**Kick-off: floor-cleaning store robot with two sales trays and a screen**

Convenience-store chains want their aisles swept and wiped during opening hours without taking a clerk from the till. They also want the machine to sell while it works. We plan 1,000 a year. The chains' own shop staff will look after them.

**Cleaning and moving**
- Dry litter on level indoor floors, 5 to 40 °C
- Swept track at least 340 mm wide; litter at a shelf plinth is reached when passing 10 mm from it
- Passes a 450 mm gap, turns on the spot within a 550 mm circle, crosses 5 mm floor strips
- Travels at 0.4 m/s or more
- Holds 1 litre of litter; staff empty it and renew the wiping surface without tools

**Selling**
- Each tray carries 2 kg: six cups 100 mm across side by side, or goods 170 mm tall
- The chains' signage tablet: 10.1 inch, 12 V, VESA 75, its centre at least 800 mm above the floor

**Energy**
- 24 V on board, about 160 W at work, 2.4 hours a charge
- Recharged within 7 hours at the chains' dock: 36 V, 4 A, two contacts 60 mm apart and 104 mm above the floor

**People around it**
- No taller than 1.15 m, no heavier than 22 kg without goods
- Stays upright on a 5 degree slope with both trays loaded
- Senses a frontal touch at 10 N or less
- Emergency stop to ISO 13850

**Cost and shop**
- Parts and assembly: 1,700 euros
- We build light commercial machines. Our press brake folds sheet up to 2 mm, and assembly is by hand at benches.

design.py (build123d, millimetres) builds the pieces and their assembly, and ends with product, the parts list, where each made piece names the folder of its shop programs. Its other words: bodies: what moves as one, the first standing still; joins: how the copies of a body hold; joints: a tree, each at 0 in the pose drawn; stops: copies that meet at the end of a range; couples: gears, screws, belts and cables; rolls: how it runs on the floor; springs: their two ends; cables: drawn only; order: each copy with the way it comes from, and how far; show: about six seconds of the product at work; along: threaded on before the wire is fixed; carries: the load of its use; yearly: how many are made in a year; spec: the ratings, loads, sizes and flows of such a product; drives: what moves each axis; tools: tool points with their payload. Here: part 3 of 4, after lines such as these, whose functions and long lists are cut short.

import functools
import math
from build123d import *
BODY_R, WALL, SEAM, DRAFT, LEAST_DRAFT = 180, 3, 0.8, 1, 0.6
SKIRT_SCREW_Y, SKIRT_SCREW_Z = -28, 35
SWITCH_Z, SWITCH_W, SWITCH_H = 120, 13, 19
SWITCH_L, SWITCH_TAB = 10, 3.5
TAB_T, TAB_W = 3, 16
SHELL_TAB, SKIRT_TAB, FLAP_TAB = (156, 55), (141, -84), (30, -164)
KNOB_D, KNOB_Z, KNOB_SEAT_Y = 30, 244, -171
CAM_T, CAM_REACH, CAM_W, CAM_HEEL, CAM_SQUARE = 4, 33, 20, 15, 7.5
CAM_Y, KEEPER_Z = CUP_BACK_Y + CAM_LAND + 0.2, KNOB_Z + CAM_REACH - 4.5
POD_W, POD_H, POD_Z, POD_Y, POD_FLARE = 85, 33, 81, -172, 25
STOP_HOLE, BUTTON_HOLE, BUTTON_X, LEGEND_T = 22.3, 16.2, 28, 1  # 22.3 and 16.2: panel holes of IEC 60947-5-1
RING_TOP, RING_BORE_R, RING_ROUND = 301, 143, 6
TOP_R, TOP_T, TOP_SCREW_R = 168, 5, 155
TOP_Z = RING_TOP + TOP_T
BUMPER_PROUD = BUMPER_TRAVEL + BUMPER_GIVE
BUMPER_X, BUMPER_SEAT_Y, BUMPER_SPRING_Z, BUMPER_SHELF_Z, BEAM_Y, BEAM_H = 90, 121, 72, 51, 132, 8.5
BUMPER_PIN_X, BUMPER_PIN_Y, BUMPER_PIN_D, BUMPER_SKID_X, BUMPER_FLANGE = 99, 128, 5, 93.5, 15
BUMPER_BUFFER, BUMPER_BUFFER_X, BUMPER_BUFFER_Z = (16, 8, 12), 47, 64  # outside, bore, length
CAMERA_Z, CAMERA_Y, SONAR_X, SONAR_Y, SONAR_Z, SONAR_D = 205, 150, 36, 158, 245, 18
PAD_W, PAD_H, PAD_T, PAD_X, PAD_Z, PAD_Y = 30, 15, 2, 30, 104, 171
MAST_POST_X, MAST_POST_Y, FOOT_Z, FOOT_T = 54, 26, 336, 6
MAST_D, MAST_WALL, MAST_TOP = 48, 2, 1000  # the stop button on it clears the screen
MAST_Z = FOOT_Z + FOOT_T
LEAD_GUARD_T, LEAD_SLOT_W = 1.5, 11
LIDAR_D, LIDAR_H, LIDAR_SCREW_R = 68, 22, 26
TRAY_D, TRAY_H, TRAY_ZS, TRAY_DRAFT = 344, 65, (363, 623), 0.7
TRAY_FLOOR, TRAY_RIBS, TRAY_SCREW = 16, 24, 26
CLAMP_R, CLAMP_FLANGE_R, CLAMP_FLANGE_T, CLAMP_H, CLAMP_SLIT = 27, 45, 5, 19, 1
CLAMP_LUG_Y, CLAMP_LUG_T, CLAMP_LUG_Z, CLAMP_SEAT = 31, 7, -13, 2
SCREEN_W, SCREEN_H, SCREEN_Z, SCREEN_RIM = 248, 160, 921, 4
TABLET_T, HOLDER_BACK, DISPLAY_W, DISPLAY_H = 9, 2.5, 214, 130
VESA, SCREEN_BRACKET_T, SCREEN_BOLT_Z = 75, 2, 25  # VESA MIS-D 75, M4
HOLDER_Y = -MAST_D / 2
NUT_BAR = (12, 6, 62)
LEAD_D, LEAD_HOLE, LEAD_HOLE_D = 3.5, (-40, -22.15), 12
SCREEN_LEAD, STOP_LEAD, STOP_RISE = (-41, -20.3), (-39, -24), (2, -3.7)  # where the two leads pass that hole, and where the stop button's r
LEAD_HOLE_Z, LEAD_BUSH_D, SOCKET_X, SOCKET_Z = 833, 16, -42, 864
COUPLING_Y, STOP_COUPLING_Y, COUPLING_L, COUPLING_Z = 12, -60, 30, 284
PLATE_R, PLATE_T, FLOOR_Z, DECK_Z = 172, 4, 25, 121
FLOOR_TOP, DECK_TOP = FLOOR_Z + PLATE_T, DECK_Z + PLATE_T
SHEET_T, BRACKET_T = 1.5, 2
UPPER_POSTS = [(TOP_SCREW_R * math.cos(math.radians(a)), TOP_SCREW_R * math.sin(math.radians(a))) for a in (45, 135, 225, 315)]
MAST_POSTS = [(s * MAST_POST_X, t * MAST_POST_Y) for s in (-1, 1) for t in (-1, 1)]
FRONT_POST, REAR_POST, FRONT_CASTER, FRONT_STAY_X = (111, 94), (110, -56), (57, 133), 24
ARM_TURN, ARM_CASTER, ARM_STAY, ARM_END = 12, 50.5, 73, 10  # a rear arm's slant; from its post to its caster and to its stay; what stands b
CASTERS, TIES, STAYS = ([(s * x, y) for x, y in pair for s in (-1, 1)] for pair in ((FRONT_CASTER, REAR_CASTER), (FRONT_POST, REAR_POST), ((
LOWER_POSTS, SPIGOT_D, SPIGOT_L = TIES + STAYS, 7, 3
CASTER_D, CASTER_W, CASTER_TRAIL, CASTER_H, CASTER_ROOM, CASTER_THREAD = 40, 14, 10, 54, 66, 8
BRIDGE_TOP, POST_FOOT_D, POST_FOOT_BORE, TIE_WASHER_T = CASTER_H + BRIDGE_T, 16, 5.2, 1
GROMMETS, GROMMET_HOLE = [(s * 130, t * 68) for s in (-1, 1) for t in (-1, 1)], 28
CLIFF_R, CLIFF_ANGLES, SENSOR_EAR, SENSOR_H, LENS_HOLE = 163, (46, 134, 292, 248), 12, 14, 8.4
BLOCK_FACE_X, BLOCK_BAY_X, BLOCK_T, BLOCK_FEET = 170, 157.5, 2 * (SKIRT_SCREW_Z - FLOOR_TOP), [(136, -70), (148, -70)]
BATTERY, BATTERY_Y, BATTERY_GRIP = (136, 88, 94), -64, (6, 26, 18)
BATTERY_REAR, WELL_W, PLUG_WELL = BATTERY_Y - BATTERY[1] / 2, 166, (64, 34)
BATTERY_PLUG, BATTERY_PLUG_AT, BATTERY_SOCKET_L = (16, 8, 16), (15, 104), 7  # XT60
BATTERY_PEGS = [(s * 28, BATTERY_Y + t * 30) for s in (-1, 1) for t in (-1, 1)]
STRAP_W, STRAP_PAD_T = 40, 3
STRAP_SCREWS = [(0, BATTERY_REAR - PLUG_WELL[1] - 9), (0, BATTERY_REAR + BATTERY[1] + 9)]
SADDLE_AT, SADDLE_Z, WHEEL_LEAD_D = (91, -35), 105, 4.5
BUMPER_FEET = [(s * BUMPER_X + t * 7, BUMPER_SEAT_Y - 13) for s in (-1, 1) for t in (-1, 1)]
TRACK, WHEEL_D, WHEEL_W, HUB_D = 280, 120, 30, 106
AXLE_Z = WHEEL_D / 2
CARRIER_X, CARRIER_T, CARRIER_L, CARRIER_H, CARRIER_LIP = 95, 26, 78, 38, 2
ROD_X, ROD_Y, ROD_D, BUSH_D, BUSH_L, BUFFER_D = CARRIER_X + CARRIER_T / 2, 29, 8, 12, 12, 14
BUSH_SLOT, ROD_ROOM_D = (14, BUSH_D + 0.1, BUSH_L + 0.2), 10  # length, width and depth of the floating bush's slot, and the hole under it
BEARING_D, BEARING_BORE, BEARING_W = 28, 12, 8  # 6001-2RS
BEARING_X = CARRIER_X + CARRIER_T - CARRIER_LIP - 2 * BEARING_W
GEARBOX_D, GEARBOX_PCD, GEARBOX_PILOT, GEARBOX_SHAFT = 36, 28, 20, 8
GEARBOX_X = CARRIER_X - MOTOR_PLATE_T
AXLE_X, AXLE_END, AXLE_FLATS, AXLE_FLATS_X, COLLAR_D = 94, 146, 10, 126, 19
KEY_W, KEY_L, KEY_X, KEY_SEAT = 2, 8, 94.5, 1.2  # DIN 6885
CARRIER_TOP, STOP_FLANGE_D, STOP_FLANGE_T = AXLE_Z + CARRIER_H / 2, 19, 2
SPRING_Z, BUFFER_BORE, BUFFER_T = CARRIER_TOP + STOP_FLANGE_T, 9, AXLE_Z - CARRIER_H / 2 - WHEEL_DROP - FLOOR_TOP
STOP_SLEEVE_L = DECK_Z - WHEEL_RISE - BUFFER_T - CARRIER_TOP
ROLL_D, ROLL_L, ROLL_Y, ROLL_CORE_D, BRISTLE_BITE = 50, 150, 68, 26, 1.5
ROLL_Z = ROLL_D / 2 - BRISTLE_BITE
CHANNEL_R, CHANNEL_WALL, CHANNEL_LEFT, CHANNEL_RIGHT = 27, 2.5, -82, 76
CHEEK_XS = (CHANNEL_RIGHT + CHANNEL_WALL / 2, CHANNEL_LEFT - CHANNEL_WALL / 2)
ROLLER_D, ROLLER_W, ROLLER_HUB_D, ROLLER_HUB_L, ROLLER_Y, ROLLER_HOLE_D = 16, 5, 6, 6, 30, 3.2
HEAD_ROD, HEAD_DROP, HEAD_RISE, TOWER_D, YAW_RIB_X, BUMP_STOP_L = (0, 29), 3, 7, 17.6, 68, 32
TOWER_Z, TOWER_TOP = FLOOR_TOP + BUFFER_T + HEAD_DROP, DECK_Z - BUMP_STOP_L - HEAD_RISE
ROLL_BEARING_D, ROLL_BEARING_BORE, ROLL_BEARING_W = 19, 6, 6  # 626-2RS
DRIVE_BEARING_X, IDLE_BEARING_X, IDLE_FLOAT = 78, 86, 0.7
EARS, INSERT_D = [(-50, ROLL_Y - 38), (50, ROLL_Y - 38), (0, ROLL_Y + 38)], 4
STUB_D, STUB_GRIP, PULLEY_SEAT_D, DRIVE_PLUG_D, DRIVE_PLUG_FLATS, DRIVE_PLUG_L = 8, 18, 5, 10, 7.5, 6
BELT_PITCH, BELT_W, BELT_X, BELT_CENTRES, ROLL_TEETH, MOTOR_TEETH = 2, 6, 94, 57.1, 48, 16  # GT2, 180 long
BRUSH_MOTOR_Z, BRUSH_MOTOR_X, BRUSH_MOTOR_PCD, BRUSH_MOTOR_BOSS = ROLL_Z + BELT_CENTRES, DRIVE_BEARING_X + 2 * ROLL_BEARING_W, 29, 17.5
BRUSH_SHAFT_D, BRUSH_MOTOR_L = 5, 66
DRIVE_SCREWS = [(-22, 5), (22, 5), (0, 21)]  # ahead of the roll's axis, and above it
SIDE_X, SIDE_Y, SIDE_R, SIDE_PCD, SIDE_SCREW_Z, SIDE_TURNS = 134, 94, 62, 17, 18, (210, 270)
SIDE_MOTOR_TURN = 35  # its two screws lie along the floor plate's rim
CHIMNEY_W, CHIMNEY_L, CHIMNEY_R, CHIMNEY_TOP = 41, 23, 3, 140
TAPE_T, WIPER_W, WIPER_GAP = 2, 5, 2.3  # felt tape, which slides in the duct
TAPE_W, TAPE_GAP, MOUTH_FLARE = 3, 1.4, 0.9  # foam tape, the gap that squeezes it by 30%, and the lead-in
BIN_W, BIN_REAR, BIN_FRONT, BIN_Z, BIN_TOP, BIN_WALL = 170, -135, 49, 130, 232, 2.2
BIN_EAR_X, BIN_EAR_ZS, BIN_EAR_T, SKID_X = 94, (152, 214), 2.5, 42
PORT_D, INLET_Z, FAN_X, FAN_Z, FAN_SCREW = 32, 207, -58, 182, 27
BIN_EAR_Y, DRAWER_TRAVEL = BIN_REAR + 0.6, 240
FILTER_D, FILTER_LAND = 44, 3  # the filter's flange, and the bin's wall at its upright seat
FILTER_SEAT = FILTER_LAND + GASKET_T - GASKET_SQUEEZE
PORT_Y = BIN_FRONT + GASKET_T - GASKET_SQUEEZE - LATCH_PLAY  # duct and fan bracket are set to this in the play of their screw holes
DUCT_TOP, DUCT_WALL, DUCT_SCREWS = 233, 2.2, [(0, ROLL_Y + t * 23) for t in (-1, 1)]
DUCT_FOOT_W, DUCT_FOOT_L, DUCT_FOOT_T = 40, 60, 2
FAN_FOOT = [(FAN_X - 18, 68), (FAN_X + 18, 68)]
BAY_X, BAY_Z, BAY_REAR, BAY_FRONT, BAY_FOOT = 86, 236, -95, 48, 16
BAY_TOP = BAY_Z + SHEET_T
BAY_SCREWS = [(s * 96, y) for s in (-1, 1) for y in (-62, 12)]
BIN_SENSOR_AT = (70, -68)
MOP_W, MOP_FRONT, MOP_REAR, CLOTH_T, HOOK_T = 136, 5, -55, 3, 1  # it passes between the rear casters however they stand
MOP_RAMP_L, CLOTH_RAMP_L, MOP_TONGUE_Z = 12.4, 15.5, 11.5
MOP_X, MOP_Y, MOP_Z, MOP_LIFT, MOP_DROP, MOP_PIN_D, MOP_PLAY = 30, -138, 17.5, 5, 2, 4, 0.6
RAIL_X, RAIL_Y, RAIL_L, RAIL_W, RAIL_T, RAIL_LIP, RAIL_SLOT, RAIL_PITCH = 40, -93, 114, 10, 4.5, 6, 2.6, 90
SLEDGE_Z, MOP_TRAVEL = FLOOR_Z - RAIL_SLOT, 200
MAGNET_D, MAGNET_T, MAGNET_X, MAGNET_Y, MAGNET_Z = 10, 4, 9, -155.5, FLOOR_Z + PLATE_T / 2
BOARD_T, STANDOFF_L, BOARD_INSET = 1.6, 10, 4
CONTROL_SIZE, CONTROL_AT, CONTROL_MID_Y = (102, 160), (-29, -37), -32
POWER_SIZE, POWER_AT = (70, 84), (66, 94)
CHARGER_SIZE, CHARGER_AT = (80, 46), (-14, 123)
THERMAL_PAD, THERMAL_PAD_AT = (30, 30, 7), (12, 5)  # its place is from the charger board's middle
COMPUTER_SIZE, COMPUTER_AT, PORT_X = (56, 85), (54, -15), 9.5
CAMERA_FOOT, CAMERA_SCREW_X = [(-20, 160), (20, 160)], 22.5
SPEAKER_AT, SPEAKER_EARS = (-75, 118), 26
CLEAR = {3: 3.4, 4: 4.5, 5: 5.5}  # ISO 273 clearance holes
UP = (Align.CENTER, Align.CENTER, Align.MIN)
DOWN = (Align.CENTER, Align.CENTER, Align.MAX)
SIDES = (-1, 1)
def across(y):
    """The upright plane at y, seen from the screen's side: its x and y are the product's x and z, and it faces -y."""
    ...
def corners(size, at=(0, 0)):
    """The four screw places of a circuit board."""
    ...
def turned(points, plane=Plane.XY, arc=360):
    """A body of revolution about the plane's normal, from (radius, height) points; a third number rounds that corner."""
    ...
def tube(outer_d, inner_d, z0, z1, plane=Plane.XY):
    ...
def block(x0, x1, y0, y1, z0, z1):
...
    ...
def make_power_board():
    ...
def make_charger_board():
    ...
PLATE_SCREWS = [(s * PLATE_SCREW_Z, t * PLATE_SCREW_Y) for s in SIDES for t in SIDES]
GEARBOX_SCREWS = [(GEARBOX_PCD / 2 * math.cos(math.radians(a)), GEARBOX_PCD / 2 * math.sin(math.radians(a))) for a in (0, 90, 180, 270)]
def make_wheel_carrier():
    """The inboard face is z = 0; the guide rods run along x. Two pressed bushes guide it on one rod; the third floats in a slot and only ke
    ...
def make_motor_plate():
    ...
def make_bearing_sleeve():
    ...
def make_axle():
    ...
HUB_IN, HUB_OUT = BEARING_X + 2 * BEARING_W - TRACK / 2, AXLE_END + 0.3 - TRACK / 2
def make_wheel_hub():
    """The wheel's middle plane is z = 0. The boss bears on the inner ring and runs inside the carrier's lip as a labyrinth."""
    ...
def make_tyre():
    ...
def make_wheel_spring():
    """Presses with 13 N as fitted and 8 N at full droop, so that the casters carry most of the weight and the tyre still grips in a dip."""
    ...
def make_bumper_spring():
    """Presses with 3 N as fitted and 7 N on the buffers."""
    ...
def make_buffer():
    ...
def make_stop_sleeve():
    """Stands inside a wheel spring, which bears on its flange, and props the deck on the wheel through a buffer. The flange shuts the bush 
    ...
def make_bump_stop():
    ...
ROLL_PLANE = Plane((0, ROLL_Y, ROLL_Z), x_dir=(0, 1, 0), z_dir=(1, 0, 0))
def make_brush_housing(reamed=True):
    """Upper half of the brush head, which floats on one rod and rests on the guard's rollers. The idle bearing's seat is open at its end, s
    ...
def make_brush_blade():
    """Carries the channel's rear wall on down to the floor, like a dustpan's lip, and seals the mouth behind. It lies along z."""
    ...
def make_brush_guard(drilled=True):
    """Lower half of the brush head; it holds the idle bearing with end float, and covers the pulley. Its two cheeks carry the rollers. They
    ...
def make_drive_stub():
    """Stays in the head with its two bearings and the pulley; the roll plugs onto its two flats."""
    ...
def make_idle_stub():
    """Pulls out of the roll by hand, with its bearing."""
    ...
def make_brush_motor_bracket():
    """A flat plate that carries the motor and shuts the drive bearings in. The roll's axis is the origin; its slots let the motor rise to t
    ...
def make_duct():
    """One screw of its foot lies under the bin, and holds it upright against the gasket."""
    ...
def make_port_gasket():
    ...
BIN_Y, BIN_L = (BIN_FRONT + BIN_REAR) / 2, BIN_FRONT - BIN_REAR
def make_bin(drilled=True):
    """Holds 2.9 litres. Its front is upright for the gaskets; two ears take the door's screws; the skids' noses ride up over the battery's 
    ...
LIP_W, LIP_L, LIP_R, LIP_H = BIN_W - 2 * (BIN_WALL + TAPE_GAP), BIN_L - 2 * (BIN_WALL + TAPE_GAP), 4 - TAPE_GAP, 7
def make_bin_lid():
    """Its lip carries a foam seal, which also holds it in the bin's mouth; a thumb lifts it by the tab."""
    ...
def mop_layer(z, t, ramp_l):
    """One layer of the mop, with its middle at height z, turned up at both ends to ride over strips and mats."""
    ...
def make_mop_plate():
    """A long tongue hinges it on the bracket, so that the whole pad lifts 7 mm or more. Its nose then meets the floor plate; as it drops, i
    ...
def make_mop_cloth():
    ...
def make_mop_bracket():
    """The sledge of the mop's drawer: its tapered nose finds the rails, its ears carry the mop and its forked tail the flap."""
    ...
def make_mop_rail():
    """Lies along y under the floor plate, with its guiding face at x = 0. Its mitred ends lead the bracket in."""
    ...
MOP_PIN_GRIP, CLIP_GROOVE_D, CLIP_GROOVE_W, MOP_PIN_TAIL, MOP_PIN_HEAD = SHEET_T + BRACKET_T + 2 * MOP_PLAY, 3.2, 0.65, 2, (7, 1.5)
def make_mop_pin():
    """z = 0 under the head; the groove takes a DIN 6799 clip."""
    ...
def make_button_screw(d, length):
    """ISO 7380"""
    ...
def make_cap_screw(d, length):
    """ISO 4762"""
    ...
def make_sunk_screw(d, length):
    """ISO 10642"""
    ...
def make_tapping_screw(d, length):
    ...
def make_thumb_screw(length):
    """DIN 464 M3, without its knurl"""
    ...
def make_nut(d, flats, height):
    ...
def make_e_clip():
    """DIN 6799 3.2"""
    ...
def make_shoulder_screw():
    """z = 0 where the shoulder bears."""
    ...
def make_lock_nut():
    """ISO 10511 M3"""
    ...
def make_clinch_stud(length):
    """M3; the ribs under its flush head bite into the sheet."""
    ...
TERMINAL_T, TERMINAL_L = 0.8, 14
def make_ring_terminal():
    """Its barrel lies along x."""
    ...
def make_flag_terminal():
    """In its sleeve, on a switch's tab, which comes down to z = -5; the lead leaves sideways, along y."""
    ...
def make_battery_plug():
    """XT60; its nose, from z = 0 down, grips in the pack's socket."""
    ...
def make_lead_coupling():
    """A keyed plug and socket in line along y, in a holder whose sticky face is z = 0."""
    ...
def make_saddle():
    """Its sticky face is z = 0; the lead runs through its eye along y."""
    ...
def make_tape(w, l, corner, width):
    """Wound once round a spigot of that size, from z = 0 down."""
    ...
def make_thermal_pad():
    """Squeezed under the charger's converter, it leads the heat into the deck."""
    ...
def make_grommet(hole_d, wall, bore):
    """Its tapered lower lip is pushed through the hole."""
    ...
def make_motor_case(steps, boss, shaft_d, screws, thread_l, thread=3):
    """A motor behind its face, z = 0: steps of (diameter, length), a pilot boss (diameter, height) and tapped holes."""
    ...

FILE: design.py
def make_motor_shaft(d, length, flat=0, flat_from=0):
    with BuildPart() as shaft:
        add(tube(d, 0, -11.95, length))
        if flat:
            add(block(-d, flat - d / 2, -d, d, flat_from, length), mode=Mode.SUBTRACT)
    return shaft.part


def make_key():
    """DIN 6885, h9, as it lies in a shaft along z."""
    bottom, half = GEARBOX_SHAFT / 2 - KEY_SEAT, (KEY_W - 0.02) / 2
    return block(bottom, bottom + KEY_W, -half, half, 0, KEY_L)


def make_keyed_shaft():
    with BuildPart() as shaft:
        add(make_motor_shaft(GEARBOX_SHAFT - 0.02, 16))
        with Locations((0, 0, KEY_X - GEARBOX_X)):
            add(make_key(), mode=Mode.SUBTRACT)
    return shaft.part


PULLEY_HUB_D, PULLEY_SCREW_Z = 13, BELT_W + 4


def make_pulley(teeth, bore, flanged):
    """GT2; the belt runs from z = 0 to its width. A flanged one has a hub with a set screw."""
    r = pulley_r(teeth)
    with BuildPart() as pulley:
        with BuildSketch(Plane.XY.offset(-1)):
            Circle(r)
            with PolarLocations(r - 0.2, teeth):
                Circle(0.55, mode=Mode.SUBTRACT)
        extrude(amount=BELT_W + 2)
        if flanged:
            add([tube(2 * r + 4, 0, z, z + 0.7) for z in (-1, BELT_W + 0.3)] + [tube(PULLEY_HUB_D, 0, BELT_W + 1, PULLEY_SCREW_Z + 3)])
            add(pin(Plane.YZ, (0, PULLEY_SCREW_Z), 3, -PULLEY_HUB_D), mode=Mode.SUBTRACT)
        Hole(bore / 2)
    return pulley.part


def pulley_r(teeth):
    return teeth * BELT_PITCH / (2 * math.pi) - 0.25


def make_belt():
    """The roll's axis is the origin, and the motor lies toward -x."""
    big, small = pulley_r(ROLL_TEETH), pulley_r(MOTOR_TEETH)
    lean = (big - small) / BELT_CENTRES
    nx, ny = -lean, math.sqrt(1 - lean ** 2)
    with BuildPart() as belt:
        with BuildSketch():
            for grow, mode in ((0.65, Mode.ADD), (0, Mode.SUBTRACT)):
                a, b = big + grow, small + grow
                with BuildLine():
                    ThreePointArc((a * nx, a * ny), (a, 0), (a * nx, -a * ny))
                    Line((a * nx, -a * ny), (b * nx - BELT_CENTRES, -b * ny))
                    ThreePointArc((b * nx - BELT_CENTRES, -b * ny), (-b - BELT_CENTRES, 0), (b * nx - BELT_CENTRES, b * ny))
                    Line((b * nx - BELT_CENTRES, b * ny), (a * nx, a * ny))
                make_face(mode=mode)
        extrude(amount=BELT_W, dir=(0, 0, 1))
    return belt.part


def make_brush_roll():
    """Four V rows of nylon tufts on a core. Their ends lead, which herds litter to the chimney; each row is set a quarter of a pitch on, so that no stripe is missed. The drive's socket is at +z."""
    tufts, pitch, lead = 11, 13, 12
    with BuildPart() as roll:
        Cylinder(ROLL_CORE_D / 2, ROLL_L)
        tuft = turned([(0, ROLL_CORE_D / 2 - 1), (2, ROLL_CORE_D / 2 - 1), (3.5, ROLL_D / 2 - 0.3), (0, ROLL_D / 2)], Plane.YZ)
        with Locations(*[Pos(0, 0, (k + (row - 1.5) / 4) * pitch) * Rot(0, 0, 90 * row - lead * abs(k)) for k in range(-(tufts // 2), tufts // 2 + 1) for row in range(4)]):
            add(tuft)
        add(block(ROLL_Z, ROLL_D, -ROLL_D, ROLL_D, -ROLL_L, ROLL_L), mode=Mode.SUBTRACT)  # the tufts that stand on the floor, toward +x, are bent by the bite
        end, depth = Plane.XY.offset(ROLL_L / 2), -DRIVE_PLUG_L - 0.3
        add(pin(end, (0, 0), DRIVE_PLUG_D + 0.1, depth) & pad(end, (0, 0), DRIVE_PLUG_FLATS + 0.1, ROLL_CORE_D, 0, depth), mode=Mode.SUBTRACT)
        add(pin(Plane.XY.offset(-ROLL_L / 2), (0, 0), STUB_D, STUB_GRIP + 2), mode=Mode.SUBTRACT)
    return roll.part


SIDE_SHAFT_L = 16


def make_side_brush():
    """Three tufts, bent flat where they sweep the floor, on a hub with a D bore and a set screw."""
    with BuildPart() as brush:
        add(turned([(0, 7), (9, 7), (12, 11), (12, 14), (6, 15), (6, 21), (0, 21)]))
        with BuildPart(mode=Mode.PRIVATE) as tuft:
            for x, z, w, h in ((9, 12.5, 4, 4), (24, 0.9, 6, 1.8), (SIDE_R - 0.3, 0.75, 10, 1.5)):
                with BuildSketch(Plane.YZ.offset(x)):
                    with Locations((0, z)):
                        Rectangle(w, h)
            loft(ruled=True)
        with PolarLocations(0, 3, start_angle=90):
            add(tuft.part)
        add([tube(4.04, 0, FLOOR_TOP - SIDE_SHAFT_L, 21) & block(-1.52, 3, -3, 3, 0, 21), pin(Plane.YZ, (0, SIDE_SCREW_Z), 3, -7)], mode=Mode.SUBTRACT)
    return brush.part


def make_caster_stem():
    return turned([(0, 42), (6, 42), (6, 44), (4, 44), (4, 47.1), (16, 47.1), (16, 51), (11, CASTER_H), (4, CASTER_H), (4, CASTER_H + 12), (0, CASTER_H + 12)])


def make_caster_fork():
    with BuildPart() as fork:
        add(tube(34, 8.1, 44.05, 47.05))
        for side in SIDES:
            with BuildSketch(Plane.YZ.offset(side * (CASTER_W / 2 + 1))):
                with BuildLine():
                    Polyline((12, 45), (-12, 45), (-CASTER_TRAIL - 6, CASTER_D / 2 - 2), (-CASTER_TRAIL - 2, CASTER_D / 2 - 6), (-CASTER_TRAIL + 5, CASTER_D / 2 - 4), close=True)
                make_face()
            extrude(amount=2, dir=(side, 0, 0))
        add(holes(Plane.YZ, [(-CASTER_TRAIL, CASTER_D / 2)], 5, CASTER_W + 9))
    return fork.part


def make_caster_wheel():
    with BuildPart() as wheel:
        Cylinder(CASTER_D / 2, CASTER_W)
        fillet(wheel.edges().filter_by(GeomType.CIRCLE), 4)
        Cylinder(5, CASTER_W + 1.8)
        Hole(2.53)
    return wheel.part


def make_head_roller():
    """Tyre and outer ring; z = 0 lies on the end of its hub."""
    r, bore, z0, z1 = ROLLER_D / 2, ROLLER_HUB_D / 2 + 0.04, (ROLLER_HUB_L - ROLLER_W) / 2, (ROLLER_HUB_L + ROLLER_W) / 2
    return turned([(bore, z0), (r, z0, 1), (r, z1, 1), (bore, z1)])


FAN_D, FAN_L = 66, 44


def make_fan_case():
    """Its inlet face is z = 0; the air leaves by slots round the rim."""
    with BuildPart() as case:
        add(turned([(PORT_D / 2 - 1, 0), (FAN_D / 2, 0), (FAN_D / 2, -24), (18, -26), (18, -FAN_L), (0, -FAN_L), (0, -36), (2.03, -36), (2.03, -22), (FAN_D / 2 - 2, -22), (FAN_D / 2 - 2, -7), (PORT_D / 2 - 1, -7)]))
        with PolarLocations(FAN_D / 2 - 1, 10):
            with Locations((0, 0, -15)):
                Box(6, 12, 9, mode=Mode.SUBTRACT)
        add(holes(Plane.XY, [(0, s * FAN_SCREW) for s in SIDES], 3, 11), mode=Mode.SUBTRACT)
    return case.part


def make_fan_impeller():
    with BuildPart() as impeller:
        add(turned([(0, -35.95), (2, -35.95), (2, -20), (27, -20), (27, -18.5), (6, -18), (3, -10), (0, -10)]))
        with PolarLocations(19, 9):
            with Locations(Pos(0, 0, -19) * Rot(0, 0, 40)):
                Box(17, 1, 10, align=UP)
    return impeller.part


def make_filter():
    """A pleated cartridge; its slit spigot, from z = 0 down, snaps into the bin's outlet and keeps its flange pressed into the gasket."""
    r, wall = PORT_D / 2 - 0.1, FILTER_SEAT + 0.1
    with BuildPart() as cartridge:
        with BuildSketch(Plane.XY.offset(3)):
            with BuildLine():
                Polyline(*[Vector(21 - 4 * (k % 2), 0).rotate(Axis.Z, k * 7.5) for k in range(48)], close=True)
            make_face()
        extrude(amount=74)
        add([tube(FILTER_D, 0, 0, 3), tube(FILTER_D, 0, 77, 80), turned([(0, 0), (r, 0), (r, -wall), (r + 0.45, -wall - 0.3), (r - 0.4, -wall - 2), (0, -wall - 2)])])
        add(tube(2 * r - 2, 0, -wall - 3, 77), mode=Mode.SUBTRACT)
        with PolarLocations(r, 8):
            Box(4, 1.2, wall + 3, align=DOWN, mode=Mode.SUBTRACT)
    return cartridge.part


def make_battery():
    """A recess in each end gives the fingers a grip; the socket is in its rear face."""
    with BuildPart() as pack:
        Box(*BATTERY, align=UP)
        fillet(pack.edges().filter_by(Axis.Z), 5)
        with Locations(*[(x, y - BATTERY_Y) for x, y in BATTERY_PEGS]):
            Cylinder(4, 3, align=DOWN)
        with Locations(*[(side * (BATTERY[0] - BATTERY_GRIP[0]) / 2, 0, BATTERY[2]) for side in SIDES]):
            Box(*BATTERY_GRIP, align=DOWN, mode=Mode.SUBTRACT)
        add(pad(across(-BATTERY[1] / 2), (BATTERY_PLUG_AT[0], BATTERY_PLUG_AT[1] - FLOOR_TOP), BATTERY_PLUG[0] - 2, BATTERY_PLUG[1] - 2, 1.5, -BATTERY_SOCKET_L - 0.5), mode=Mode.SUBTRACT)
    return pack.part


def make_reflex_sensor(wall, ear_z=0):
    """Its lens looks down through a wall of that thickness; its ear lies toward -x."""
    with BuildPart() as sensor:
        Box(12, 12, SENSOR_H, align=UP)
        Cylinder(4, wall, align=DOWN)
        add(pad(Plane.XY.offset(ear_z), (-SENSOR_EAR / 2 - 2, 0), SENSOR_EAR + 4, 8, 4, 2))
        add(holes(Plane.XY, [(-SENSOR_EAR, 0)], CLEAR[3]), mode=Mode.SUBTRACT)
    return sensor.part


def make_cliff_sensor():
    """Its slanted lens looks down and toward +x, under the skirt's edge, at the floor 21 mm further out."""
    with BuildPart() as sensor:
        add(make_reflex_sensor(PLATE_T + 8))
        add(prism(across(5), [(5, 1 - PLATE_T), (5, -PLATE_T - 9), (-5, -PLATE_T - 9)], 10), mode=Mode.SUBTRACT)
    return sensor.part


def make_bumper_switch():
    """The beam crosses its 5 mm slot, which is open at both ends."""
    with BuildPart() as switch:
        add(pad(Plane.XY, (0, 0), 25, 7, 3.5, 2.5))
        with GridLocations(8.8, 0, 2, 1):
            Box(3.8, 6.4, BEAM_H + 2.5, align=UP)
        with GridLocations(2 * FLAG_SCREW, 0, 2, 1):
            Hole(CLEAR[3] / 2)
    return switch.part


def make_camera():
    with BuildPart() as camera:
        add(pad(Plane.XY, (0, 0), 80, 24, 12, 21))
        with Locations(*[(x, 0, 21) for x in (-25, -6, 10, 25)]):
            Cylinder(4, 1, align=DOWN, mode=Mode.SUBTRACT)
        add(holes(Plane.XY, both(CAMERA_SCREW_X, 0), 3, 11), mode=Mode.SUBTRACT)
    return camera.part


def make_speaker():
    """It stands on its strap, clear of the screw tips in the deck."""
    with BuildPart() as speaker:
        add([turned([(0, 1.5), (20, 1.5), (20, 18), (17, 18), (6, 13), (0, 15)]), pad(Plane.XY, (0, 0), 2 * SPEAKER_EARS + 9, 9, 4.5, 2)])
        with GridLocations(2 * SPEAKER_EARS, 0, 2, 1):
            Hole(CLEAR[3] / 2)
    return speaker.part


def make_computer():
    with BuildPart() as computer:
        add(make_board(COMPUTER_SIZE, corners(COMPUTER_SIZE)))
        with Locations((0, 0, BOARD_T)):
            Box(36, 40, 3, align=UP)
            with GridLocations(4.9, 0, 8, 1):
                Box(1.6, 40, 14, align=UP)
            with GridLocations(2 * PORT_X, COMPUTER_SIZE[1] - 17, 2, 2):
                Box(15, 17, 14, align=UP)
    return computer.part


def make_lidar_base():
    with BuildPart() as base:
        add(turned([(0, 0), (LIDAR_D / 2, 0), (LIDAR_D / 2, 8), (LIDAR_D / 2 - 1, 9), (8.03, 9), (8.03, 3), (0, 3)]))
        add(holes(Plane.XY, lidar_screws(), 3, 13), mode=Mode.SUBTRACT)
    return base.part


def make_lidar_head():
    with BuildPart() as head:
        add(turned([(0, 3.05), (8, 3.05), (8, 9.6), (LIDAR_D / 2 - 2, 9.6), (LIDAR_D / 2 - 3, LIDAR_H), (0, LIDAR_H)]))
        fillet(head.faces().sort_by(Axis.Z)[-1].edges(), 3)
        for x in (-10, 10):
            add(pin(across(LIDAR_D / 2 - 8), (x, 14.5), 7, -10), mode=Mode.SUBTRACT)
    return head.part


def make_stop_button():
    """z = 0 on the legend plate or the mast cap."""
    with BuildPart() as button:
        add(turned([(0, -29), (9.5, -29), (9.5, -13), (11, -13), (11, 0), (12.8, 0), (12.8, 3), (8, 3), (8, 6), (13.5, 7), (13.5, 12), (11.5, 14), (5, 15), (5, 14.4), (3.5, 14.4), (3.5, 15), (0, 15)]))
        with GridLocations(9, 9, 2, 2):
            with Locations((0, 0, -29)):
                Box(2.8, 0.5, 5, align=DOWN)
    return button.part


def make_push_button():
    with BuildPart() as button:
        add(turned([(0, -22), (7, -22), (7, -12), (8, -12), (8, 0), (9.5, 0), (9.5, 1.2), (8.5, 2.2), (6.6, 2.2), (6.6, 1.4), (6, 1.4), (6, 2.6), (0, 2.8)]))
        with GridLocations(6, 0, 2, 1):
            with Locations((0, 0, -22)):
                Box(0.5, 2.8, 5, align=DOWN)
    return button.part


def make_main_switch():
    """z = 0 on the shell's outside; the wall lies between its bezel and its wings."""
    with BuildPart() as switch:
        add([block(-SWITCH_H / 2, SWITCH_H / 2, -SWITCH_W / 2, SWITCH_W / 2, -SWITCH_L, 0), block(-10.5, 10.5, -7.5, 7.5, 0, 1.5), block(-10.5, 10.5, -7.5, 7.5, -WALL - 2.2, -WALL - 0.2)])
        with BuildSketch(across(5)):
            with BuildLine():
                Polyline((-8, 1.5), (8, 1.5), (8, 3.5), (0, 2), (-8, 2), close=True)
            make_face()
        extrude(amount=10, dir=(0, -1, 0))
        with GridLocations(2 * SWITCH_TAB, 0, 2, 1):
            with Locations((0, 0, -SWITCH_L)):
                Box(0.8, 4.8, 5, align=DOWN)
    return switch.part


DISPLAY_T, VESA_SCREWS = 0.8, [(s * VESA / 2, t * VESA / 2) for s in SIDES for t in SIDES]


def make_tablet():
    with BuildPart() as tablet:
        add(pad(Plane.XY, (0, 0), SCREEN_W - 2 * SCREEN_RIM, SCREEN_H - 2 * SCREEN_RIM + 1, 3, TABLET_T))
        add([pad(Plane.XY.offset(TABLET_T), (0, 0), DISPLAY_W, DISPLAY_H, 0, -DISPLAY_T)] + holes(Plane.XY, VESA_SCREWS, 4, 14), mode=Mode.SUBTRACT)
    return tablet.part


def make_display():
    return pad(Plane.XY, (0, 0), DISPLAY_W, DISPLAY_H, 0, DISPLAY_T)


CUP_STACKS = [(-105, -58, 91), (-25, -117, 91), (71, -97, 102), (120, -10, 102)]  # x, y, height of a cup
BAG_AT, BAG_HEIGHTS = (78, -62), (177, 181)

def make_cup(height):
    return turned([(0, 0), (34, 0), (46, height - 3), (48.5, height - 3), (48.5, height), (0, height)])


def make_bag(height, lean):
    with BuildPart() as bag:
        for share, w, d in ((0, 128, 44), (0.3, 146, 66), (0.7, 164, 52), (1, 180, 5)):
            with BuildSketch(Plane.XY.offset(share * height)):
                with Locations((lean * share, 0)):
                    Ellipse(w / 2, d / 2)
        loft()
    return bag.part


# ======== Assembly

TO_X, TO_LEFT, TO_FRONT, TO_REAR, OVER = Rot(0, 90, 0), Rot(0, -90, 0), Rot(-90, 0, 0), Rot(90, 0, 0), Rot(180, 0, 0)  # where a piece's z points
HALF_TURNS = [Rot(0, 0, 0), Rot(0, 0, 180)]  # right, then left
BRUSH_MOTOR_SCREWS, SIDE_MOTOR_SCREWS = ([(0, side * pcd / 2) for side in SIDES] for pcd in (BRUSH_MOTOR_PCD, SIDE_PCD))
TRAY_SCREWS = [(s * TRAY_SCREW, t * TRAY_SCREW) for s in SIDES for t in SIDES]
CONTROL_Z, POWER_Z = BAY_Z + STANDOFF_L, DECK_Z + STANDOFF_L
TAB_SEAT, TERMINAL_Y, NOSE_Y = TAB_T + 0.1, PAD_Y - WALL - 2.4, CLIFF_R + BUMPER_PROUD
NUT_BAR_Y = math.sqrt((MAST_D / 2 - MAST_WALL) ** 2 - (NUT_BAR[0] / 2) ** 2) - NUT_BAR[1] / 2


def on(z, places, turn=Rot(0, 0, 0)):
    return [Pos(x, y, z) * turn for x, y in places]


def facing(y, places, turn):
    return [Pos(x, y, z) * turn for x, z in places]


def axles(x, places=((0, 0),), turn=Rot(0, 0, 0)):
    """Places on both drive axles, x from the middle of the robot."""
    return [half * Pos(x, 0, AXLE_Z) * TO_X * Pos(*at) * turn for half in HALF_TURNS for at in places]


def on_roll(x, z=ROLL_Z):
    return Pos(x, ROLL_Y, z) * TO_X


def all_at(places, piece):
    return [place * piece for place in places]


if __name__ == "__main__":
    m3x6, m3x8, m3x10, m3x12 = (make_button_screw(3, length) for length in (6, 8, 10, 12))
    m4x6, m4x8, m4x10 = (make_button_screw(4, length) for length in (6, 8, 10))
    m5x12, m5x14 = (make_button_screw(5, length) for length in (12, 14))
    set_screw, standoff, cups = tube(3, 0, -4, 0), tube(STANDOFF_D + 0.06, 3, 0, STANDOFF_L), {height: make_cup(height) for *_, height in CUP_STACKS}
    bearing_xs, roll_bearing_xs = (BEARING_X, BEARING_X + BEARING_W), (DRIVE_BEARING_X, DRIVE_BEARING_X + ROLL_BEARING_W, -IDLE_BEARING_X - ROLL_BEARING_W)
    wheel_bearings = [half * Pos(x, 0, AXLE_Z) * TO_X for half in HALF_TURNS for x in bearing_xs]
    clamps = [Pos(0, 0, z + CLAMP_SEAT) * half for z in TRAY_ZS for half in HALF_TURNS]
    knob, screen = Pos(0, 0, KNOB_Z) * TO_REAR, Pos(0, HOLDER_Y, SCREEN_Z) * TO_REAR
    buttons, fan = both(BUTTON_X, POD_Z), Pos(FAN_X, PORT_Y + BRACKET_T, FAN_Z) * TO_REAR
    stacks = [[Pos(x, y, TRAY_ZS[0] + TRAY_FLOOR + WALL + level * height) * cups[height] for level in (0, 1)] for x, y, height in CUP_STACKS]
    pad_places, switch_screws = both(PAD_X, PAD_Z), [(x + side * FLAG_SCREW, y) for x, y in both(BUMPER_X, BEAM_Y) for side in SIDES]
    side_brushes = [Pos(x, y, 0) * Rot(0, 0, turn) for (x, y), turn in zip(SIDE_BRUSHES, SIDE_TURNS)]
    cliffs = [Pos(x, y, FLOOR_TOP) * Rot(0, 0, turn) for (x, y), turn in zip([*CLIFFS, (0, NOSE_Y)], (*CLIFF_ANGLES, 90))]
    drive_plate, nose_screw, main_switch = ROLL_PLANE.offset(BRUSH_MOTOR_X).location, [(0, NOSE_Y - SENSOR_EAR)], Pos(-BODY_R, 0, SWITCH_Z) * TO_LEFT
    rollers = [Pos(x + side * CHANNEL_WALL / 2, ROLLER_Y, ROLLER_D / 2) * Rot(0, side * 90, 0) for x, side in zip(CHEEK_XS, (1, -1))]
    goods_z = TRAY_ZS[1] + TRAY_FLOOR + WALL
    assembly = Compound(children=[
        Pos(0, 0, FLOOR_Z) * make_floor_plate(),  # Floor plate-1
        Pos(0, 0, DECK_Z) * make_deck(),  # Deck-1
        *all_at(on(FLOOR_TOP, TIES), make_post_foot()),  # Post foot
        Pos(0, 0, CASTER_H) * make_caster_bridge(),  # Caster bridge-1
        *all_at([Pos(side * REAR_POST[0], REAR_POST[1], CASTER_H) * Rot(0, 0, -side * ARM_TURN) for side in SIDES], make_caster_arm()),  # Caster arm
        *all_at(on(BRIDGE_TOP, LOWER_POSTS), make_lower_post()),  # Lower post
        *all_at(on(FLOOR_Z, TIES, OVER), tube(10, 5.3, 0, TIE_WASHER_T)),  # Tie washer
        *all_at(on(FLOOR_Z - TIE_WASHER_T, TIES, OVER), make_cap_screw(5, 60)),  # Tie screw
        *all_at(on(CASTER_H, STAYS, OVER), make_button_screw(5, 30)),  # Stay screw
        *all_at(on(DECK_TOP, UPPER_POSTS), make_upper_post()),  # Upper post
        *all_at(on(DECK_TOP, LOWER_POSTS) + on(DECK_Z, UPPER_POSTS, OVER) + on(RING_TOP, MAST_POSTS, OVER), m5x12),  # Post screw
        *all_at(on(0, CASTERS), make_caster_stem()),  # Caster stem
        *all_at(on(0, CASTERS, HALF_TURNS[1]), make_caster_fork()),  # Caster fork
        *all_at(on(CASTER_D / 2, [(x, y + CASTER_TRAIL) for x, y in CASTERS], TO_X), make_caster_wheel()),  # Caster wheel
        *all_at(on(DECK_Z, GROMMETS), make_grommet(GROMMET_HOLE, PLATE_T, 22)),  # Deck grommet
        *all_at(on(DECK_Z, both(*SADDLE_AT)), make_saddle()),  # Lead saddle

        *all_at(axles(CARRIER_X), make_wheel_carrier()),  # Wheel carrier
        *all_at(on(CARRIER_TOP - CARRIER_H, MASTER_RODS) + on(CARRIER_TOP - BUSH_L, MASTER_RODS) + on(CARRIER_TOP - BUSH_SLOT[2], SECOND_RODS) + on(TOWER_Z, [HEAD_ROD]) + on(TOWER_TOP - BUSH_L, [HEAD_ROD]), tube(BUSH_D + 0.04, ROD_D + 0.06, 0, BUSH_L)),  # Guide bush
        *all_at(wheel_bearings, tube(BEARING_D, 17.2, 0, BEARING_W)),  # Wheel bearing outer
        *all_at(wheel_bearings, tube(17.1, BEARING_BORE, 0, BEARING_W)),  # Wheel bearing inner
        *all_at(axles(CARRIER_X), make_bearing_sleeve()),  # Bearing sleeve
        *all_at(axles(GEARBOX_X), make_motor_case(((GEARBOX_D, 36), (GEARBOX_D - 0.6, 38), (32, 10)), (GEARBOX_PILOT, 2), GEARBOX_SHAFT, GEARBOX_SCREWS, 7)),  # Wheel motor
        *all_at(axles(GEARBOX_X), make_keyed_shaft()),  # Wheel motor shaft
        *all_at(axles(GEARBOX_X), make_motor_plate()),  # Motor plate
        *all_at(axles(CARRIER_X, GEARBOX_SCREWS), make_sunk_screw(3, 10)),  # Gearbox screw
        *all_at(axles(GEARBOX_X, PLATE_SCREWS, OVER), make_cap_screw(3, 10)),  # Motor plate screw
        *all_at(axles(AXLE_X), make_axle()),  # Axle
        *all_at(axles(KEY_X), make_key()),  # Axle key
        *all_at(axles(TRACK / 2), make_wheel_hub()),  # Wheel hub
        *all_at(axles(TRACK / 2), make_tyre()),  # Tyre
        *all_at(axles(TRACK / 2 + HUB_OUT), tube(15, 5.3, 0, 1.2)),  # Wheel washer
        *all_at(axles(TRACK / 2 + HUB_OUT + 1.2), m5x12),  # Wheel screw
        *all_at(on(FLOOR_TOP, RODS), make_guide_rod()),  # Guide rod
        *all_at(on(FLOOR_Z, RODS, OVER) + on(DECK_TOP, RODS), make_sunk_screw(4, 10)),  # Rod screw
        *all_at(on(FLOOR_TOP, RODS) + on(CARRIER_TOP + STOP_SLEEVE_L, WHEEL_RODS), make_buffer()),  # Buffer
        *all_at(on(CARRIER_TOP, WHEEL_RODS), make_stop_sleeve()),  # Stop sleeve
        Pos(*HEAD_ROD, TOWER_TOP) * make_bump_stop(),  # Bump stop-1
        *all_at(on(SPRING_Z, WHEEL_RODS), make_wheel_spring()),  # Wheel spring

        Pos() * make_brush_housing(),  # Brush housing-1
        Pos() * make_brush_guard(),  # Brush guard-1
        ROLL_PLANE.location * make_brush_blade(),  # Brush blade-1
        *all_at(on(ROLL_Z, EARS, OVER), tube(INSERT_D, 3, -6, 0)),  # Guard insert
        *all_at(on(ROLL_Z - TAB_T, EARS, OVER), make_thumb_screw(8)),  # Guard screw
        *all_at(rollers, make_head_roller()),  # Head roller
        *all_at(rollers, tube(ROLLER_HUB_D, 3.05, 0, ROLLER_HUB_L)),  # Roller hub
        *all_at([roller * Pos(0, 0, ROLLER_HUB_L) for roller in rollers], make_button_screw(3, 14)),  # Roller screw
        *all_at([roller * Pos(0, 0, -CHANNEL_WALL) * OVER for roller in rollers], make_lock_nut()),  # Roller nut
        on_roll(0) * make_brush_roll(),  # Brush roll-1
        on_roll(ROLL_L / 2) * make_drive_stub(),  # Drive stub-1
        on_roll(-ROLL_L / 2) * OVER * make_idle_stub(),  # Idle stub-1
        *all_at(map(on_roll, roll_bearing_xs), tube(ROLL_BEARING_D, 10.3, 0, ROLL_BEARING_W)),  # Roll bearing outer
        *all_at(map(on_roll, roll_bearing_xs), tube(10.2, ROLL_BEARING_BORE, 0, ROLL_BEARING_W)),  # Roll bearing inner
        on_roll(BELT_X) * make_pulley(ROLL_TEETH, PULLEY_SEAT_D, False),  # Roll pulley-1
        on_roll(BELT_X, BRUSH_MOTOR_Z) * make_pulley(MOTOR_TEETH, BRUSH_SHAFT_D + 0.02, True),  # Motor pulley-1
        Pos(BELT_X + PULLEY_SCREW_Z, ROLL_Y, BRUSH_MOTOR_Z + BRUSH_SHAFT_D / 2 + 3.5) * set_screw,  # Pulley set screw-1
        on_roll(BELT_X) * make_belt(),  # Belt-1
        drive_plate * make_brush_motor_bracket(),  # Brush motor bracket-1
        *all_at([drive_plate * Pos(*at, BRACKET_T) for at in DRIVE_SCREWS], make_tapping_screw(3.5, 9.5)),  # Drive screw
        on_roll(BRUSH_MOTOR_X, BRUSH_MOTOR_Z) * make_motor_case(((42, BRUSH_MOTOR_L - 4), (34, 4)), (BRUSH_MOTOR_BOSS, 2.5), BRUSH_SHAFT_D, BRUSH_MOTOR_SCREWS, 5, 4),  # Brush motor-1
        on_roll(BRUSH_MOTOR_X, BRUSH_MOTOR_Z) * make_motor_shaft(BRUSH_SHAFT_D, 17, 0.5, 6),  # Brush motor shaft-1
        *all_at([on_roll(BRUSH_MOTOR_X + BRACKET_T, BRUSH_MOTOR_Z) * Pos(*at) for at in BRUSH_MOTOR_SCREWS], m4x6),  # Brush motor screw
        *all_at([Pos(x, y, FLOOR_TOP) * Rot(0, 0, math.copysign(SIDE_MOTOR_TURN, x)) * OVER for x, y in SIDE_BRUSHES], make_motor_case(((25, 21), (24.4, 31)), (7, 2.5), 4, SIDE_MOTOR_SCREWS, 6)),  # Side motor
        *all_at([brush * Pos(0, 0, FLOOR_TOP) * OVER for brush in side_brushes], make_motor_shaft(4, SIDE_SHAFT_L, 0.5, 6)),  # Side motor shaft
        *all_at(on(FLOOR_Z, SIDE_SCREWS, OVER), m3x8),  # Side motor screw
        *all_at(side_brushes, make_side_brush()),  # Side brush
        *all_at([brush * Pos(-5.5, 0, SIDE_SCREW_Z) * TO_LEFT for brush in side_brushes], set_screw),  # Brush set screw
        *all_at([Pos(0, RAIL_Y, FLOOR_Z) * half * Pos(RAIL_X, 0, 0) for half in HALF_TURNS], make_mop_rail()),  # Mop rail
        *all_at(on(FLOOR_Z - RAIL_T, RAIL_SCREWS, OVER), m4x8),  # Rail screw
        make_mop_bracket(),  # Mop bracket-1
        make_mop_plate(),  # Mop plate-1
        mop_layer(CLOTH_T + HOOK_T / 2, HOOK_T, MOP_RAMP_L),  # Hook tape-1
        make_mop_cloth(),  # Mop cloth-1
        *all_at([Pos(0, MOP_Y, MOP_Z) * half * Pos(MOP_X + MOP_PLAY / 2, 0, 0) * TO_X for half in HALF_TURNS], make_mop_pin()),  # Mop pin
        *all_at([Pos(0, MOP_Y, MOP_Z) * half * Pos(MOP_X + MOP_PLAY / 2 - MOP_PIN_GRIP - CLIP_GROOVE_W + 0.03, 0, 0) * TO_X for half in HALF_TURNS], make_e_clip()),  # Mop clip
        Pos(0, ROLL_Y, CHIMNEY_TOP - 1) * make_tape(CHIMNEY_W + 0.1, CHIMNEY_L + 0.1, CHIMNEY_R + 0.05, WIPER_W),  # Chimney seal-1
        make_duct(),  # Duct-1
        *all_at(on(DECK_TOP + DUCT_FOOT_T, DUCT_SCREWS), m4x6),  # Duct screw
        make_fan_bracket(),  # Fan bracket-1
        fan * make_fan_case(),  # Fan-1
        fan * make_fan_impeller(),  # Fan impeller-1
        *all_at(facing(PORT_Y, [(FAN_X, FAN_Z + side * FAN_SCREW) for side in SIDES], TO_REAR), m3x6),  # Fan screw
        *all_at(facing(PORT_Y, [(0, INLET_Z), (FAN_X, FAN_Z)], TO_REAR) + facing(BIN_FRONT - FILTER_LAND, [(FAN_X, FAN_Z)], TO_REAR), make_port_gasket()),  # Port gasket
        make_bin_bay(),  # Bin bay-1
        Pos() * make_bin(),  # Bin-1
        Pos(0, BIN_Y, BIN_TOP) * make_bin_lid(),  # Bin lid-1
        Pos(0, BIN_Y, BIN_TOP - 2) * make_tape(LIP_W - 0.08, LIP_L - 0.08, LIP_R - 0.04, TAPE_W),  # Lid seal-1
        Pos(FAN_X, BIN_FRONT - FILTER_SEAT, FAN_Z) * TO_REAR * make_filter(),  # Filter-1
        Pos() * make_bin_door(),  # Bin door-1
        *all_at([Pos(side * BIN_EAR_X, BIN_EAR_Y + BIN_EAR_T + 2 - bin_lean(z), z) * TO_FRONT for side in SIDES for z in BIN_EAR_ZS], make_tapping_screw(3.5, 13)),  # Door screw
        Pos(0, KNOB_SEAT_Y, 0) * knob * make_knob(),  # Knob-1
        Pos(0, CAM_Y - 0.1, 0) * knob * tube(18, 10.5, 0, 0.5),  # Knob spring washer-1
        Pos(0, CAM_Y + CAM_T, 0) * knob * make_latch_cam(),  # Latch cam-1
        Pos(0, CAM_Y + CAM_T, KNOB_Z) * TO_FRONT * tube(12, 3.2, 0, 1),  # Cam washer-1
        Pos(0, CAM_Y + CAM_T + 1, KNOB_Z) * TO_FRONT * make_tapping_screw(2.9, 9.5),  # Cam screw-1

        Pos(0, BATTERY_Y, FLOOR_TOP) * make_battery(),  # Battery-1
        Pos(BATTERY_PLUG_AT[0], BATTERY_REAR, BATTERY_PLUG_AT[1]) * TO_REAR * make_battery_plug(),  # Battery plug-1
        Pos(0, BATTERY_Y, DECK_TOP - STRAP_PAD_T) * make_battery_pad(),  # Battery pad-1
        Pos(0, 0, DECK_TOP) * make_battery_strap(),  # Battery strap-1
        *all_at(on(DECK_TOP + SHEET_T, BAY_SCREWS), m4x6),  # Sheet screw
        *all_at(on(DECK_Z - BRACKET_T, BUMPER_FEET, OVER) + on(DECK_TOP + BRACKET_T, FAN_FOOT + CAMERA_FOOT + STRAP_SCREWS), m4x6),  # Bracket screw
        *all_at(cliffs, make_cliff_sensor()),  # Cliff sensor
        Pos(*BIN_SENSOR_AT, BAY_TOP) * make_reflex_sensor(SHEET_T, CONTROL_Z - BAY_TOP),  # Bin sensor-1
        *all_at(on(FLOOR_TOP + 2, CLIFF_SCREWS) + on(DECK_TOP + 2, SPEAKER_SCREWS) + on(CONTROL_Z + 2, [BIN_SENSOR_SCREW]), m3x6),  # Ear screw
        *all_at(on(0, both(BUMPER_X, 0)), make_bumper_bracket()),  # Bumper bracket
        *all_at(on(BUMPER_SHELF_Z, both(BUMPER_X, BEAM_Y)), make_bumper_switch()),  # Bumper switch
        *all_at(on(BUMPER_SHELF_Z + 2.5, switch_screws) + on(FLOOR_TOP + 2, nose_screw), m3x10),  # Switch screw
        *all_at(on(BUMPER_SHELF_Z - BRACKET_T, switch_screws, OVER) + on(FLOOR_TOP - TAB_SEAT, nose_screw, OVER), make_lock_nut()),  # Switch nut
        *all_at(facing(BUMPER_SEAT_Y, both(BUMPER_X, BUMPER_SPRING_Z), TO_FRONT), make_bumper_spring()),  # Bumper spring
        *all_at(on(BAY_Z, BAY_STANDOFFS) + on(DECK_Z, DECK_STANDOFFS) + facing(BUMPER_SEAT_Y - BRACKET_T, both(BUMPER_X, BUMPER_SPRING_Z), TO_FRONT) + on(BAY_Z, [BIN_SENSOR_SCREW]), standoff),  # Standoff
        Pos(*CONTROL_AT, CONTROL_Z) * make_control_board(),  # Control board-1
        Pos(*POWER_AT, POWER_Z) * make_power_board(),  # Power board-1
        Pos(*CHARGER_AT, POWER_Z) * make_charger_board(),  # Charger board-1
        Pos(*CHARGER_AT, DECK_TOP) * Pos(*THERMAL_PAD_AT) * make_thermal_pad(),  # Thermal pad-1
        Pos(*COMPUTER_AT, CONTROL_Z) * make_computer(),  # Computer-1
        *all_at(on(CONTROL_Z + BOARD_T, BAY_STANDOFFS) + on(POWER_Z + BOARD_T, DECK_STANDOFFS), m3x6),  # Board screw
        make_camera_bracket(),  # Camera bracket-1
        Pos(0, CAMERA_Y, CAMERA_Z) * TO_FRONT * make_camera(),  # Depth camera-1
        *all_at(facing(CAMERA_Y - BRACKET_T, both(CAMERA_SCREW_X, CAMERA_Z), TO_REAR), m3x6),  # Camera screw
        Pos(*SPEAKER_AT, DECK_TOP) * Rot(0, 0, 90) * make_speaker(),  # Speaker-1

        Pos() * make_rear_shell(),  # Rear shell-1
        HALF_TURNS[1] * make_front_shell(),  # Front shell-1
        Pos() * make_right_skirt(),  # Right skirt-1
        make_left_skirt(),  # Left skirt-1
        make_mop_flap(),  # Mop flap-1
        *all_at(facing(MAGNET_Y, both(MAGNET_X, MAGNET_Z), TO_REAR), tube(MAGNET_D, 0, 0, MAGNET_T)),  # Flap magnet
        Pos(0, BUMPER_PROUD, 0) * HALF_TURNS[1] * make_bumper(),  # Bumper-1
        *all_at(facing(BUMPER_PROUD + BUFFER_SEAT_Y, both(BUMPER_BUFFER_X, BUMPER_BUFFER_Z), TO_REAR), make_bumper_buffer()),  # Bumper buffer
        *all_at(on(FLOOR_Z, both(BUMPER_PIN_X, BUMPER_PIN_Y), OVER), make_shoulder_screw()),  # Bumper screw
        *all_at(on(DECK_TOP + TAB_SEAT, SHELL_SCREWS) + on(FLOOR_Z - TAB_SEAT, both(*SKIRT_TAB), OVER) + on(SLEDGE_Z + BRACKET_T + TAB_SEAT, both(*FLAP_TAB)), m4x8),  # Tab screw
        *all_at([Pos(0, 0, FLOOR_TOP + BLOCK_T) * Rot(0, 180, 0), Pos(0, 0, FLOOR_TOP)], make_skirt_block()),  # Skirt block
        *all_at(on(FLOOR_Z, BLOCK_SCREWS, OVER), m4x10),  # Block screw
        *all_at([Pos(side * (BLOCK_FACE_X + 2.5), SKIRT_SCREW_Y, SKIRT_SCREW_Z) * Rot(0, side * 90, 0) for side in SIDES], m3x12),  # Skirt screw
        Pos(0, POD_Y, POD_Z) * TO_REAR * make_legend_plate(),  # Legend plate-1
        *all_at([Pos(0, POD_Y - LEGEND_T, POD_Z) * TO_REAR, Pos(0, 0, MAST_TOP + WALL)], make_stop_button()),  # Stop button
        *all_at([Pos(0, POD_Y + WALL, POD_Z) * TO_FRONT, Pos(0, 0, MAST_TOP) * OVER], tube(27, 22, 0, 5)),  # Stop button nut
        *all_at(facing(POD_Y - LEGEND_T, buttons, TO_REAR), make_push_button()),  # Push button
        *all_at(facing(POD_Y + WALL, buttons, TO_FRONT), make_nut(16, 19, 3)),  # Push button nut
        main_switch * make_main_switch(),  # Main switch-1
        *all_at([main_switch * Pos(side * SWITCH_TAB, 0, -SWITCH_L) for side in SIDES], make_flag_terminal()),  # Flag terminal
        *all_at(facing(SONAR_Y, both(SONAR_X, SONAR_Z), TO_FRONT), tube(SONAR_D - 0.1, 0, 0, 16)),  # Sonar
        *all_at(facing(PAD_Y, pad_places, TO_FRONT), make_charging_pad()),  # Charging pad
        *all_at(facing(PAD_Y + PAD_T, pad_places, TO_REAR), make_clinch_stud(12)),  # Pad stud
        *all_at(facing(PAD_Y - WALL, pad_places, TO_REAR) + facing(TERMINAL_Y - TERMINAL_T, pad_places, TO_REAR), make_nut(3, 5.5, 2.4)),  # Pad nut
        *all_at(facing(TERMINAL_Y, pad_places, TO_REAR), make_ring_terminal()),  # Ring terminal
        make_top_ring(),  # Top ring-1
        *all_at(on(RING_TOP, top_screws()[4:]), tube(6, 5, -8, 0)),  # Ring insert
        Pos(0, 0, RING_TOP) * make_top_plate(),  # Top plate-1
        Pos(*LEAD_HOLE, RING_TOP) * make_grommet(LEAD_HOLE_D, TOP_T, 8),  # Top grommet-1
        Pos(SCREEN_LEAD[0], COUPLING_Y, RING_TOP) * make_lead_coupling(),  # Lead coupling-1
        Pos(STOP_LEAD[0], STOP_COUPLING_Y, RING_TOP) * make_lead_coupling(),  # Stop coupling-1

        *all_at(on(TOP_Z, top_screws()), make_sunk_screw(5, 14)),  # Top screw
        Pos(0, 0, TOP_Z) * make_lidar_base(),  # Scanner-1
        Pos(0, 0, TOP_Z) * make_lidar_head(),  # Scanner head-1
        *all_at(on(RING_TOP, lidar_screws(), OVER), m3x10),  # Scanner screw

        *all_at(on(TOP_Z, MAST_POSTS), make_mast_post()),  # Mast post
        Pos(0, 0, FOOT_Z - LEAD_GUARD_T) * make_lead_guard(),  # Lead guard-1
        Pos(0, 0, FOOT_Z) * make_mast_foot(),  # Mast foot-1
        *all_at(on(MAST_Z, MAST_POSTS), m5x14),  # Foot screw
        Pos(0, 0, MAST_Z) * make_mast(),  # Mast-1
        Pos(0, 0, MAST_TOP) * turned([(STOP_HOLE / 2, 0), (19, 0), (19, -11), (MAST_D / 2 - MAST_WALL + 0.03, -11), (MAST_D / 2 - MAST_WALL + 0.03, 0), (MAST_D / 2, 0), (MAST_D / 2 - 1, WALL), (STOP_HOLE / 2, WALL)]),  # Mast cap-1
        Pos(-MAST_D / 2, 0, LEAD_HOLE_Z) * TO_LEFT * turned([(LEAD_D / 2, -4), (LEAD_BUSH_D / 2 + 0.03, -4), (LEAD_BUSH_D / 2 + 0.03, 0), (10, 0), (9, 3), (LEAD_D / 2, 3)]),  # Lead bush-1
        *all_at(clamps, make_clamp_half()),  # Clamp half
        *all_at([clamp * Pos(CLAMP_SLIT / 2 + CLAMP_LUG_T, -CLAMP_LUG_Y, CLAMP_LUG_Z) * TO_X for clamp in clamps], make_cap_screw(4, 14)),  # Clamp screw
        *all_at([Pos(0, 0, z) for z in TRAY_ZS], make_tray()),  # Tray
        *all_at([place for z in TRAY_ZS for place in on(z + CLAMP_SEAT + WALL, TRAY_SCREWS)], m4x8),  # Tray screw
        Pos(0, 0, SCREEN_Z) * make_screen_bracket(),  # Screen bracket-1
        *all_at(facing(MAST_D / 2 + SCREEN_BRACKET_T, [(0, SCREEN_Z + side * SCREEN_BOLT_Z) for side in SIDES], TO_FRONT), m5x12),  # Mast screw
        Pos(0, NUT_BAR_Y, SCREEN_Z) * make_nut_bar(),  # Nut bar-1
        screen * make_screen_holder(),  # Screen holder-1
        screen * Pos(0, 0, HOLDER_BACK) * make_tablet(),  # Tablet-1
        screen * Pos(0, 0, HOLDER_BACK + TABLET_T - DISPLAY_T) * make_display(),  # Display-1
        *all_at([screen * Pos(x, y, -SCREEN_BRACKET_T) * OVER for x, y in VESA_SCREWS], m4x10),  # Tablet screw

        *stacks[0],  # Brown cup
        *stacks[1],  # Red cup
        *stacks[2],  # Cream cup
        *stacks[3],  # Yellow cup
        Pos(-BAG_AT[0], BAG_AT[1], goods_z) * make_bag(BAG_HEIGHTS[0], -14),  # Yellow bag-1
        Pos(*BAG_AT, goods_z) * make_bag(BAG_HEIGHTS[1], 14),  # Blue bag-1
    ])


# ======== Product

def n(name, *numbers):
    """Copies by number: n("Post", 1, 4) is the first to the fourth."""
    first, last = (numbers or (1,))[0], (numbers or (1,))[-1]
    return [f"{name}-{k}" for k in range(first, last + 1)]


def made(material, finish, *names, **words):
    return {name: {"folder": name.lower().replace(" ", "_"), "material": material, "finish": finish, **words} for name in names}


def standard(size, *names, **words):
    return {name: {"bought": size, **words} for name in names}


def unit(what, finish, grams, material=None, **words):
    return {"bought": what, "finish": finish, "grams": grams, **({"material": material} if material else {}), **words}


def female(d, places, depth):
    return [{"male": False, "d": d, "pitch": {3: 0.5, 4: 0.7}[d], "from": [x, y, 0], "to": [x, y, depth]} for x, y in places]


def thread(male, d, pitch, z0, z1):
    return [{"male": male, "d": d, "pitch": pitch, "from": [0, 0, z0], "to": [0, 0, z1]}]


WHITE, BLACK, MAST_GREY = "#f1f0ea plastic", "#161616 plastic", "#55524c paint"
WHEEL_MOTOR = "brushless gear motor 24 V 25 W, planetary 36:1, 8 shaft with keyway, with driver and open-collector magnetic encoder"
BRUSH_MOTOR, SIDE_MOTOR = "DC motor RS-775 24 V 25 W 3600 rpm", "DC gear motor 25 mm 24 V 2 W, 40:1, 150 rpm"
FAN, SCANNER = "brushless suction motor with fan and driver, 24 V 40 W", "360 degree laser scanner with its motor, 5 V 1.5 W"
CASTER, TABLET = "swivel caster 40 mm, PU wheel, 10 offset, M8 stem", "signage tablet 10.1 inch 12 V 8 W, VESA 75"
ROLLER = "PU-tyred roller 16 x 5 on a sealed ball bearing, 3 bore"

pieces = {
    **made("ABS", WHITE, "Rear shell", "Front shell", "Right skirt", "Left skirt", "Mop flap", "Bumper", "Tray"),
    **made("ABS", "#d9d8d3 plastic", "Screen holder"),
    **made("ABS", BLACK, "Bin door", "Knob", "Top ring", "Brush housing", "Brush guard", "Duct"),
    **made("ABS", "#d8b414 plastic", "Legend plate"),
    **made("ABS", "#6f747a plastic", "Bin", "Bin lid"),
    **made("PA6-GF30", BLACK, "Wheel hub", "Latch cam"),
    **made("acetal (POM)", BLACK, "Mop rail"),
    **made("TPU", "#4a4a4a rubber", "Tyre"),
    **made("rubber NR", "black rubber", "Buffer", "Bump stop", "Bumper buffer", "Brush blade"),
    **made("foam", "black foam", "Port gasket", "Battery pad"),
    **made("felt", "#3d6fa8 felt", "Mop cloth"),
    **made("mild steel S235", "zinc steel", "Floor plate", "Deck", "Caster bridge", "Nut bar"),
    **made("steel DC01", "zinc steel", "Bumper bracket", "Camera bracket", "Fan bracket", "Brush motor bracket"),
    **made("stainless steel 304", "stainless steel", "Mop plate", "Mop bracket"),
    **made("stainless steel 303", "stainless steel", "Guide rod", "Axle", "Drive stub", "Idle stub", "Mop pin"),
    **made("free-cutting steel 11SMnPb30", "blackened steel", "Mast post"),
    **made("spring steel", "steel", "Wheel spring", "Bumper spring"),
    **made("aluminium 6061-T6", "aluminium", "Lower post", "Upper post", "Post foot", "Caster arm", "Wheel carrier", "Stop sleeve", "Motor plate", "Bearing sleeve", "Skirt block"),
    **made("aluminium 6061-T6", "#161616 paint", "Top plate"),
    **made("aluminium 6061-T6", MAST_GREY, "Mast", "Mast foot"),
    **made("aluminium 5052-H32", "#161616 paint", "Lead guard", "Screen bracket"),
    **made("aluminium 5052-H32", "aluminium", "Bin bay", "Battery strap"),
    **made("aluminium A380", MAST_GREY, "Clamp half"),
    **made("brass C260", "nickel", "Charging pad"),
    **made("FR4", "green", "Control board", "Power board", "Charger board"),
